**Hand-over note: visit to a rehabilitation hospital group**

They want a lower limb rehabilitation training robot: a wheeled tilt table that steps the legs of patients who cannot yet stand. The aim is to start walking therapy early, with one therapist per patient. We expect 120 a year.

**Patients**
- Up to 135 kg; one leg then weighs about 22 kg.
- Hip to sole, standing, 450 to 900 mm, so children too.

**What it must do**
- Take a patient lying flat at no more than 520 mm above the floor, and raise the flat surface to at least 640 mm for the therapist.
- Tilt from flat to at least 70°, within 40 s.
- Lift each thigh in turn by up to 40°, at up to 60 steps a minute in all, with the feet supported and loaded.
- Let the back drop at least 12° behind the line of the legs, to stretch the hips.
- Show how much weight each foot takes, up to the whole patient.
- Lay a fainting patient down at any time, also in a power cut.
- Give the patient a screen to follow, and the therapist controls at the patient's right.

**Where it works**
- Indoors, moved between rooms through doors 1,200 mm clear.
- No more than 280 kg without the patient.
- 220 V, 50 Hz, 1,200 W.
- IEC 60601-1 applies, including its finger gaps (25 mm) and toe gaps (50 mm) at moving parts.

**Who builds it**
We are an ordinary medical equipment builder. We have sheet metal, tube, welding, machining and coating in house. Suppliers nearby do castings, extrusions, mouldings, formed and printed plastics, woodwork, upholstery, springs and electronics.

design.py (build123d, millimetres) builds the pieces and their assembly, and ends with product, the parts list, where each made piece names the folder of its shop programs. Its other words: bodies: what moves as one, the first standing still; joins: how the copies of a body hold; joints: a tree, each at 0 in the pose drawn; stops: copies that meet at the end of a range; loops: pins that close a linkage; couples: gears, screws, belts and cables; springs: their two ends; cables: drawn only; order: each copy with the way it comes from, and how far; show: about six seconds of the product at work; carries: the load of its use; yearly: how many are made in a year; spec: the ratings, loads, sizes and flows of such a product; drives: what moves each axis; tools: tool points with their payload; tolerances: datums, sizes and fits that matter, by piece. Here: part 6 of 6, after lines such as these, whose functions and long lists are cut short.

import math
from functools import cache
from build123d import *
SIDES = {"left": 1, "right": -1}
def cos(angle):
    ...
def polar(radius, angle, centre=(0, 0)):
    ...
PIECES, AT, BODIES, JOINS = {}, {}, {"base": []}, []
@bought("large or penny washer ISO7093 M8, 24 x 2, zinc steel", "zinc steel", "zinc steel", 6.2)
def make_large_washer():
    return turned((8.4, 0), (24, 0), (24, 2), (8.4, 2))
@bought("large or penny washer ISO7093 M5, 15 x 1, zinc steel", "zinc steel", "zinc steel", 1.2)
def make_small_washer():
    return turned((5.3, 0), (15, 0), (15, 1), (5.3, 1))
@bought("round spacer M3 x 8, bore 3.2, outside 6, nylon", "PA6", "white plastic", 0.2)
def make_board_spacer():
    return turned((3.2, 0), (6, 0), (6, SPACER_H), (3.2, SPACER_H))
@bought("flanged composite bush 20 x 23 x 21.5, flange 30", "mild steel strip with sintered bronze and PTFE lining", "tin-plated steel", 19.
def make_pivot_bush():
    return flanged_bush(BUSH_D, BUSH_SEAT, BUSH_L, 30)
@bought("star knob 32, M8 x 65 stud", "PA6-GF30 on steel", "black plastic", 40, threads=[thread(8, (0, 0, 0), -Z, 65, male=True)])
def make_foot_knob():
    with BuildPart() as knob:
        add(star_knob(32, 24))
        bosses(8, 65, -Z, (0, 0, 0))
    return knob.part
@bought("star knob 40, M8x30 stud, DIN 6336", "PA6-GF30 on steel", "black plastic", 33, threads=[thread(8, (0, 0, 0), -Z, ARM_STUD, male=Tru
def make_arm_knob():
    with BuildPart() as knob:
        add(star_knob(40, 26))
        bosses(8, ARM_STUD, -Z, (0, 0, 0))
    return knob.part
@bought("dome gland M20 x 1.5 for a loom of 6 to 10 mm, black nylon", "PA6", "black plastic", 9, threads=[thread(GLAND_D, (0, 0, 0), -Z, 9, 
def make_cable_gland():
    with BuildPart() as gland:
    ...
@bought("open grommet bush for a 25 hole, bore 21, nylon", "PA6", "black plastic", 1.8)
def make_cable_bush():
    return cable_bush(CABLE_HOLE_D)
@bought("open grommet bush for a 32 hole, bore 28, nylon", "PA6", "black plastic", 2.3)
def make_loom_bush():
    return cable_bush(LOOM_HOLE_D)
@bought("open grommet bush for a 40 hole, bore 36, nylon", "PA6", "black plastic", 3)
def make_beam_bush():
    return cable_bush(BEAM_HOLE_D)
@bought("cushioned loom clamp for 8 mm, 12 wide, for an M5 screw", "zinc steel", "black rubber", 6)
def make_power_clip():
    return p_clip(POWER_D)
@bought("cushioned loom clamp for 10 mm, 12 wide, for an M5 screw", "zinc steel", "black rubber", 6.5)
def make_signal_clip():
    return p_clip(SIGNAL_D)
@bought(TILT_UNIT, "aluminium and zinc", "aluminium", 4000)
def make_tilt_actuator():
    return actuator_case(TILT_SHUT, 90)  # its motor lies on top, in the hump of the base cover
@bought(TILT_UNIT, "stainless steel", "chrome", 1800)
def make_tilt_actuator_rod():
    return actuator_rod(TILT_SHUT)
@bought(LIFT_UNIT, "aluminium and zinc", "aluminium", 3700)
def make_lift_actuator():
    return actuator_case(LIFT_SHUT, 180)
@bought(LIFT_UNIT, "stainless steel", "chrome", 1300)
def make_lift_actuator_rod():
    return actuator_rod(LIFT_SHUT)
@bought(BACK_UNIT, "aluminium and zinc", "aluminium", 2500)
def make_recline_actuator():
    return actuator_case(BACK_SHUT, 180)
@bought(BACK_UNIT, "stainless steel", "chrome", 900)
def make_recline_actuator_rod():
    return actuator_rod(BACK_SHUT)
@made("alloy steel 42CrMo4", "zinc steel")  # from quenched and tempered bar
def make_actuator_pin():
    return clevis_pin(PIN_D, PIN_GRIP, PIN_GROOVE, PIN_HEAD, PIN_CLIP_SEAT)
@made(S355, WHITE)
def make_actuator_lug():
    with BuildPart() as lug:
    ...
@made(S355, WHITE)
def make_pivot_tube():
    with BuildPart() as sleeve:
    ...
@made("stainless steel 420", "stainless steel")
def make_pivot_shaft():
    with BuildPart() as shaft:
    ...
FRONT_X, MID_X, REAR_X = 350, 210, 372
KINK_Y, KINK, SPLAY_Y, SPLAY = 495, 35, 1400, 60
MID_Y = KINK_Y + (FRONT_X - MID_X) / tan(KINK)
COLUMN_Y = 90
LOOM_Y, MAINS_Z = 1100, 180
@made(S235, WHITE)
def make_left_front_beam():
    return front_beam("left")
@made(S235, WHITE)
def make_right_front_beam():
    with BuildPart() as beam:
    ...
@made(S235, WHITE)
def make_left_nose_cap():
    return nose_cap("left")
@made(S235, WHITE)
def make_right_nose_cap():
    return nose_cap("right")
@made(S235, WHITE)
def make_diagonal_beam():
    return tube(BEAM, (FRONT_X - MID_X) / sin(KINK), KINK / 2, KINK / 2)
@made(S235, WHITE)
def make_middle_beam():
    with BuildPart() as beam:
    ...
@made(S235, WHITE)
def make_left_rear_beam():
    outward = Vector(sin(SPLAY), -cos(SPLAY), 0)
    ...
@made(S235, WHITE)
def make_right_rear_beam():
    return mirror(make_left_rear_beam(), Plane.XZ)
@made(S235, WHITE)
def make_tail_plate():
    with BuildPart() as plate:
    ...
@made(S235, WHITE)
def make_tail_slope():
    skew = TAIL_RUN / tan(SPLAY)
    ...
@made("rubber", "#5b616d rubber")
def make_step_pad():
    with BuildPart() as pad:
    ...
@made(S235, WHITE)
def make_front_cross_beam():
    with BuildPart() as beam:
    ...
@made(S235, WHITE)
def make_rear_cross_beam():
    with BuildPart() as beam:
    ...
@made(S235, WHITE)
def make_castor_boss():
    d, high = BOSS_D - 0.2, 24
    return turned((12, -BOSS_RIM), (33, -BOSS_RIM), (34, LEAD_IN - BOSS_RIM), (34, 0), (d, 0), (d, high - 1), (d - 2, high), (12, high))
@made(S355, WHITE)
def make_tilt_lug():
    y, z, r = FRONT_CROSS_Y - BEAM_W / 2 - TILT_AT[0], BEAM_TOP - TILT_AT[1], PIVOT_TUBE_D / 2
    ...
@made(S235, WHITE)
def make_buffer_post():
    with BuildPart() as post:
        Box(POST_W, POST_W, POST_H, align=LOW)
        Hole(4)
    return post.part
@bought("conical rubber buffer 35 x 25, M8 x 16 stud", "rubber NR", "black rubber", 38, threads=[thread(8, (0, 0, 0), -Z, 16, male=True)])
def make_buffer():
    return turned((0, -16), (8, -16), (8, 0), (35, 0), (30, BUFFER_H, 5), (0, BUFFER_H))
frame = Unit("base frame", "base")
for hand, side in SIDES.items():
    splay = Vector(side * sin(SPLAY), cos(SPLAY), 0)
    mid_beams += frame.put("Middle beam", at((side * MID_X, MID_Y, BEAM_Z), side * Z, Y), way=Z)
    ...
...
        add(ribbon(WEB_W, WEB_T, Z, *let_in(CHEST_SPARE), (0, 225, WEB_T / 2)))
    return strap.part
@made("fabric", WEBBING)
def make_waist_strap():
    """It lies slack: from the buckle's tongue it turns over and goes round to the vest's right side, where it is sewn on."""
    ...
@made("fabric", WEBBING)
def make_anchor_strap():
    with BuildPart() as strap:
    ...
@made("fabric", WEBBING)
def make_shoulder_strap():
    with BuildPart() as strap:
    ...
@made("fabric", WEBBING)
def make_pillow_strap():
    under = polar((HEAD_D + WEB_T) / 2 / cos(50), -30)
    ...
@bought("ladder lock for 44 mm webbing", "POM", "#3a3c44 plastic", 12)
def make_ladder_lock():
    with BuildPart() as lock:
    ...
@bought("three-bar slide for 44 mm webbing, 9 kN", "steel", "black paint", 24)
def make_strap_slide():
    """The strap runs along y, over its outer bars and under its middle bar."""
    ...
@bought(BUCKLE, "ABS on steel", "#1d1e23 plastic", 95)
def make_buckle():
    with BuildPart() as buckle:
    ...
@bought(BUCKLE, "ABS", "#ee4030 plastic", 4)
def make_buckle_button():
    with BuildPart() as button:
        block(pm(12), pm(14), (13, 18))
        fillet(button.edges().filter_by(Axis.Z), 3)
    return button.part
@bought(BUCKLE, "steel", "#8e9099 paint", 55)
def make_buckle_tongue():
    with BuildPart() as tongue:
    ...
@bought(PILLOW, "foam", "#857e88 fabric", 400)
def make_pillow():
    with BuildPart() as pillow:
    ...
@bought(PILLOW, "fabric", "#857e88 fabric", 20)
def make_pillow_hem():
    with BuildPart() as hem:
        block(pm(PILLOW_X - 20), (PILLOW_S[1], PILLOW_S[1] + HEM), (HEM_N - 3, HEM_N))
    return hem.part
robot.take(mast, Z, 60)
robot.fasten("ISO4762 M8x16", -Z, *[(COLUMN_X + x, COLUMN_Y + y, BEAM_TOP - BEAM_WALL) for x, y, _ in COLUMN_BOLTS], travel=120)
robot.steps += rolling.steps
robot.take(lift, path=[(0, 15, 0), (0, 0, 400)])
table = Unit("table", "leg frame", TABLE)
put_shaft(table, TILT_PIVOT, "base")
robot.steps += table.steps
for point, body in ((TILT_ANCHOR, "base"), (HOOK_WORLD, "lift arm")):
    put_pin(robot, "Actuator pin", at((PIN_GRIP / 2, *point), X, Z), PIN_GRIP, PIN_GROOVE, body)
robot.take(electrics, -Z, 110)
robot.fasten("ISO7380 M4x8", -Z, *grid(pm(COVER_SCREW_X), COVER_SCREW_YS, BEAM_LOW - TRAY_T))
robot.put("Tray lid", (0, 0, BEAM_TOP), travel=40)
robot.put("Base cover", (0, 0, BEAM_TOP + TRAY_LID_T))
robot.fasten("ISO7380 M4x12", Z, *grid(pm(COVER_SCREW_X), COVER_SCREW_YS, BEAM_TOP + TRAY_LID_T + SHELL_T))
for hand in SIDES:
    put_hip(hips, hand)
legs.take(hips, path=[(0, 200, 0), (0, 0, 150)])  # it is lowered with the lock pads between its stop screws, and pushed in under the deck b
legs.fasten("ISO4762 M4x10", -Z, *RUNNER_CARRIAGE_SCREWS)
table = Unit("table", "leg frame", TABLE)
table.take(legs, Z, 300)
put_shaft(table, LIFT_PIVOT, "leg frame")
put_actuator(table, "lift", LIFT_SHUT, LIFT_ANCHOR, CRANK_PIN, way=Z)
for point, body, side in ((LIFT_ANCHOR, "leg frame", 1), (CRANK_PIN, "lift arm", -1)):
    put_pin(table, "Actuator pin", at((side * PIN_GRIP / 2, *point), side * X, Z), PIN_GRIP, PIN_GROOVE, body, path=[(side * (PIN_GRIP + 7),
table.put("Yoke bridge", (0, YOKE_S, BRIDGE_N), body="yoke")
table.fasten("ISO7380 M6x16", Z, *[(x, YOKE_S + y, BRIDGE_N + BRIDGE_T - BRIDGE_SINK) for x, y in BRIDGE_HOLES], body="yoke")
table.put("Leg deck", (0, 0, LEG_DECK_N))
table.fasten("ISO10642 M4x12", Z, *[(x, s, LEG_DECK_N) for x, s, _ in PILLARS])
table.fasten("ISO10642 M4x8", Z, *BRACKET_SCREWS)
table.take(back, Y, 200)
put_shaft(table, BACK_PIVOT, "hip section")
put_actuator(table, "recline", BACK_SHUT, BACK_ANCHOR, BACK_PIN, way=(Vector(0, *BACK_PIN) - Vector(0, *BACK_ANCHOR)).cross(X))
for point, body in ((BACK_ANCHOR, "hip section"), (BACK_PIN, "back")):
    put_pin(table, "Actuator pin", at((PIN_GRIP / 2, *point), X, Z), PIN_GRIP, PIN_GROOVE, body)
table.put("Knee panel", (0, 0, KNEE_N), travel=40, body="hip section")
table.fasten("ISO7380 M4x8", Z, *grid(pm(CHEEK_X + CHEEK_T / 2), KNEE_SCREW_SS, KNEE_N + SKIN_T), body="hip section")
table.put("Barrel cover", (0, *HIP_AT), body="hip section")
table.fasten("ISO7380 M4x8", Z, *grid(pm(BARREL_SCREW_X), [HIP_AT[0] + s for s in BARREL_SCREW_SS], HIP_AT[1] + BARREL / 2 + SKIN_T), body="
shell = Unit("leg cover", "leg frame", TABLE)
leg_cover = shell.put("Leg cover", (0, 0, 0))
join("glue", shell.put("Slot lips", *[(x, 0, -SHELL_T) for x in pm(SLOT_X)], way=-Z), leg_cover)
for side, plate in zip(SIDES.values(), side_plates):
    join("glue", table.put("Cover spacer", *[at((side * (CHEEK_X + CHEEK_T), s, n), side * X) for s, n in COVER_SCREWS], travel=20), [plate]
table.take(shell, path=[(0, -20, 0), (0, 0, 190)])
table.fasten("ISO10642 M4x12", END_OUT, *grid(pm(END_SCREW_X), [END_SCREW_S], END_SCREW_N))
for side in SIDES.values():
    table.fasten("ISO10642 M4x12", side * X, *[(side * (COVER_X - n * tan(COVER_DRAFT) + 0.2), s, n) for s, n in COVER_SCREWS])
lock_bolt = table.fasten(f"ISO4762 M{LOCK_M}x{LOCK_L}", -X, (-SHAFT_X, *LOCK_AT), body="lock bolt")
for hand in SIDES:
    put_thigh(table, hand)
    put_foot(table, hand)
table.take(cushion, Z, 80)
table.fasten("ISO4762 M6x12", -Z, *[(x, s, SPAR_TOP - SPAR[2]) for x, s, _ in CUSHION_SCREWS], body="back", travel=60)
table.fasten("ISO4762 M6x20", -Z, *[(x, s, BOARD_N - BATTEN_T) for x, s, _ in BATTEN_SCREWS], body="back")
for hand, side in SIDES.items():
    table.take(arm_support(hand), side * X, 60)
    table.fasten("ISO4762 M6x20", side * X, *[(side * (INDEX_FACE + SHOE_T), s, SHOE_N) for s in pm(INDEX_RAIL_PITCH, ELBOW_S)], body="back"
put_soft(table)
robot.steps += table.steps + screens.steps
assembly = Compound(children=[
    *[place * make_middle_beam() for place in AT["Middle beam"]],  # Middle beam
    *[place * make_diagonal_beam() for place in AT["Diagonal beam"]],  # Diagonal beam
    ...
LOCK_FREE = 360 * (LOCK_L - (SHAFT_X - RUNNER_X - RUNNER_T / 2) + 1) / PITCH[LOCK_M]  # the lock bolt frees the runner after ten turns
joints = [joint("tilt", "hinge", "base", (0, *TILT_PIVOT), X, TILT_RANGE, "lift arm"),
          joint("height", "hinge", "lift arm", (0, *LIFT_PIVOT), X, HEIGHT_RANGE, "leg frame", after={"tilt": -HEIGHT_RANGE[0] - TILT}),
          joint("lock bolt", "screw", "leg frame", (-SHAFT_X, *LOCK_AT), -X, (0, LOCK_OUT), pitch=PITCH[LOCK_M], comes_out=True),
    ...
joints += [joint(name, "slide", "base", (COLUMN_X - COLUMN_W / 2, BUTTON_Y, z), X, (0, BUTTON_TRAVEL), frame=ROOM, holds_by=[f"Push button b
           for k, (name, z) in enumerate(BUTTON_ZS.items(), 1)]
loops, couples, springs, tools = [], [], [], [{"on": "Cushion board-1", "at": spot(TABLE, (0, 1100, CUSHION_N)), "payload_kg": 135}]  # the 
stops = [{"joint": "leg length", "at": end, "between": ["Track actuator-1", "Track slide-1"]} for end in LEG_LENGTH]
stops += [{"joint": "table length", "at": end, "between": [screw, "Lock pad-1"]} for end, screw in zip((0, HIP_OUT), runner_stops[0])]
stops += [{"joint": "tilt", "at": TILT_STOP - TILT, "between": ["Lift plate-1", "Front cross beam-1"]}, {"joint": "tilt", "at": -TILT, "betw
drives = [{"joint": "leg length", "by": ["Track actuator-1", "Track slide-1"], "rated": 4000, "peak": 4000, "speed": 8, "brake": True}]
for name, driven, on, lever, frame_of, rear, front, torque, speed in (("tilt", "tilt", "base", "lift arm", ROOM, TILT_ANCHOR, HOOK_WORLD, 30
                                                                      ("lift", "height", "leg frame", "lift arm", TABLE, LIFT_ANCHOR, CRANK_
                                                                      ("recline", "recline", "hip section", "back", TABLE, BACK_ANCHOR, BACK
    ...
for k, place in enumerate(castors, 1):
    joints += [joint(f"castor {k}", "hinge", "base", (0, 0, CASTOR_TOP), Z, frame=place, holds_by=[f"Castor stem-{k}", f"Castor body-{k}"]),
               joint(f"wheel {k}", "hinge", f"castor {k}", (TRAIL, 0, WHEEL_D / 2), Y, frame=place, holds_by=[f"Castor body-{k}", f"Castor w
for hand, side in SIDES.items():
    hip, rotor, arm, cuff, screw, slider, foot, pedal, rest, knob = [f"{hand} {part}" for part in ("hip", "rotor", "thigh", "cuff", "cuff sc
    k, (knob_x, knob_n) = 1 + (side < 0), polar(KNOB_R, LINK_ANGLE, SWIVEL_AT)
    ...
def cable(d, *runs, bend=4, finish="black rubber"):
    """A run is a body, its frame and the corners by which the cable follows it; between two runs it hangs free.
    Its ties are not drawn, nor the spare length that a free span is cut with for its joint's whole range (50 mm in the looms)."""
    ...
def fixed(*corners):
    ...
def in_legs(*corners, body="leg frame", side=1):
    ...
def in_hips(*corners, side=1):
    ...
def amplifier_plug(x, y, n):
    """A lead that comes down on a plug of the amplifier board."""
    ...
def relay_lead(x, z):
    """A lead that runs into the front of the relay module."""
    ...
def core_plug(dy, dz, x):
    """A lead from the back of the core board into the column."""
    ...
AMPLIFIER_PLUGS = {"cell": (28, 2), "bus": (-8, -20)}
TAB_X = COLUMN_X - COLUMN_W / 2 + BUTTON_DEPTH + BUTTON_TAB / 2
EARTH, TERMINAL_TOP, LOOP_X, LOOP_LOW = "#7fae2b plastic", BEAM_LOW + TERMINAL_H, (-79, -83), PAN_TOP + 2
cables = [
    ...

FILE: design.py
    cable(5, fixed(*relay_lead(-168, 155)[::-1], (-148, 1122, 172), (-160, LOOM_Y + 5, 179), (-MID_X, LOOM_Y + 5, 179), (-MID_X, MID_Y, 179), (-FRONT_X, KINK_Y, 179), (COLUMN_X, COLUMN_Y + 13, 179),
                   (COLUMN_X, COLUMN_Y + 13, 700), (-364, COLUMN_Y + 13, 740), (-364, BUTTON_Y, 800), (TAB_X, BUTTON_Y, 850), (TAB_X, BUTTON_Y, BUTTON_ZS["lowering button"] - 5.75))),  # button lead: four cores

    cable(4, fixed((TAB_X, BUTTON_Y, BUTTON_ZS["lowering button"] + 5.75), (TAB_X, BUTTON_Y, BUTTON_ZS["run button"] - 5.75))),  # two of them go on to the run button
    cable(3, fixed(*core_plug(-8, -4, -335), (-335, 86, GRILLE_Z + 12))),  # loudspeaker
    cable(6, fixed(*core_plug(-6, 4, -340), (-342, 60, 1074), (-346, -150, 1074), (-346, -150, 1040)),
          ("base", PANEL_PLACE, (-82, 118, 4), (-76, 70, -6), (-76, -74, -6), (30, -80, -12), (70, -100, -45), (115, -104, -25), (115, -100, 9))),  # operator panel
    cable(5, fixed(*core_plug(0, 8, -356), (-356, 60, 1040), (-356, 56, 1076), (-356, RISER_Y + 4, 1076), (-356, RISER_Y + 4, BOOM_Z + 12), (BOOM_END + 20, RISER_Y + 4, BOOM_Z + 12),
                   (BOOM_END + 16, -480, 1494), (-26, -472, 1474), (-65, -460, 1460)), ("base", SCREEN_PLACE, (150, -114, -12), SUPPLY_PLUG)),  # the screen's supply
    cable(6, ("base", PANEL_PLACE, (70, -100, 9), (66, -106, -38), (15, -96, -30), (-40, -86, -8), (-86, -84, -6), (-86, 70, -6), (-90, 118, 4)),
          fixed((-346, -142, 1040), (-346, -142, 1090), (-346, RISER_Y - 5, 1090), (-346, RISER_Y - 5, BOOM_Z + 20), (BOOM_END + 22, RISER_Y - 5, BOOM_Z + 20),
                (BOOM_END + 22, -555, 1552), (25, -555, 1515), (-4, -505, 1478), (-7, -465, 1462)), ("base", SCREEN_PLACE, (10, -100, 22), (-20, -100, VIDEO_PLUG[2]), VIDEO_PLUG)),  # video
    cable(7, ("base", POD_PLACE, (WHITE_LEAD_AT[0], -60, STANDOFF_H + BOARD_T + 3.5), (WHITE_LEAD_AT[0], -80, WHITE_LEAD_AT[1]), (WHITE_LEAD_AT[0], -110, WHITE_LEAD_AT[1])),
          fixed((-320, 178, 870), (-335, 185, 825), (-396, 160, 815), (-396, 35, 800), (-345, 0, 742), (-335, -40, 640), (-335, -125, 640), (-335, -152, 709), (-335, -164, 888)),
          ("base", PANEL_PLACE, (-70, 116, -30), (-70, 112, 14)), bend=9, finish="#f4f4f2 plastic")]  # data lead of the operator panel
for (hand, side), loop_x in zip(SIDES.items(), LOOP_X):
    servo_end = SERVO_S + SERVO_HALF - 6
    cables += [cable(d, in_hips((x, *polar(r, angle, HIP_AT)), (x, *polar((servo_end - HIP_AT[0]) / cos(angle), angle, HIP_AT)), side=side))
               for d, x, r, angle in ((6, SEAT_X - LEAD_Z, 33, 225), (3, 98, BRAKE_D / 2, 220))]  # motor, brake
    plug_x, low = SEAT_X - ENCODER_Z + 2, PAN_TOP + 4
    cables.append(cable(4, in_hips((plug_x, HIP_AT[0], HIP_AT[1] - ENCODER_PLUG_R - 2), (plug_x, HIP_AT[0], low), (plug_x, servo_end + 4, low), (SERVO_X - 42, servo_end - 6, low), side=side)))  # encoder
    switch_x, beside = SEAT_X - SWITCH_AT[2], PAN_HOLE_X + 7.5
    cables.append(cable(3, in_hips((switch_x, HIP_AT[0], HIP_AT[1] - BARREL / 2 - SWITCH_L + SWITCH_IN), (switch_x, HIP_AT[0], -133), (150, 770, -133), (beside, PAN_HOLE_S, -133), (beside, PAN_HOLE_S, -74),
                                   (SERVO_X - 42, 732, -74), side=side)))  # hip switch
    over = [(100, 334, ROD_N), (92, 342, -15), (-64, 342, -15)] if side > 0 else []
    cell_x, cell_y = AMPLIFIER_PLUGS["cell"]
    cables.append(cable(3, in_legs((side * (RAIL_X - 12.5), 330, ROD_N), *over, (loop_x, 336, ROD_N), (loop_x, 360, ROD_N), body="yoke"),
                        in_legs((loop_x, 460, ROD_N), (loop_x, 490, ROD_N), (loop_x, 490, LOOP_LOW), (loop_x, 445, LOOP_LOW), (loop_x, 425, -68), *amplifier_plug(side * cell_x, cell_y, -68))))


LYING, UPRIGHT = {"tilt": 18, "height": -68, "recline": 0}, {"tilt": 14, "height": 0, "recline": -10}
STEP = {"left hip": 30, "left pedal": 12, "left slider": 0, "right hip": 0, "right pedal": 0, "right slider": -70}
OTHER_STEP = {"left hip": 0, "left pedal": 0, "left slider": -70, "right hip": 30, "right pedal": 12, "right slider": 0}

product = {
    "name": "Lower limb rehabilitation training robot",
    "yearly": 120,
    "pieces": PIECES,
    "bodies": BODIES,
    "joins": JOINS,
    "joints": joints,
    "stops": stops,
    "loops": loops,
    "couples": couples,
    "springs": springs,
    "drives": drives,
    "tools": tools,
    "cables": cables,
    "order": robot.steps,
    "tolerances": {"together": [["Lower arm link", "Upper arm link"]]},  # pinned through their pivots, each pair is reamed for its two dowels and marked
    "carries": [{"on": ["Cushion cover-1"], "newtons": 1350}],
    "spec": {"grams": 250000, "volts": 220, "watts": 1200},
    "show": [{"move": {**LYING, "lock bolt": LOCK_FREE}, "seconds": 1.2},
             {"move": {**LYING, "table length": HIP_OUT}, "seconds": 0.5},
             {"move": {**LYING, "table length": 0}, "seconds": 0.4},
             {"move": {**LYING, "lock bolt": 0, "leg length": 20}, "seconds": 0.4},
             {"move": UPRIGHT, "seconds": 1.2},
             *[{"move": {**UPRIGHT, **step}, "seconds": 0.6} for step in (STEP, OTHER_STEP, STEP, OTHER_STEP)],
             {"move": dict.fromkeys([*UPRIGHT, *STEP, "leg length"], 0), "seconds": 0.7}],
}
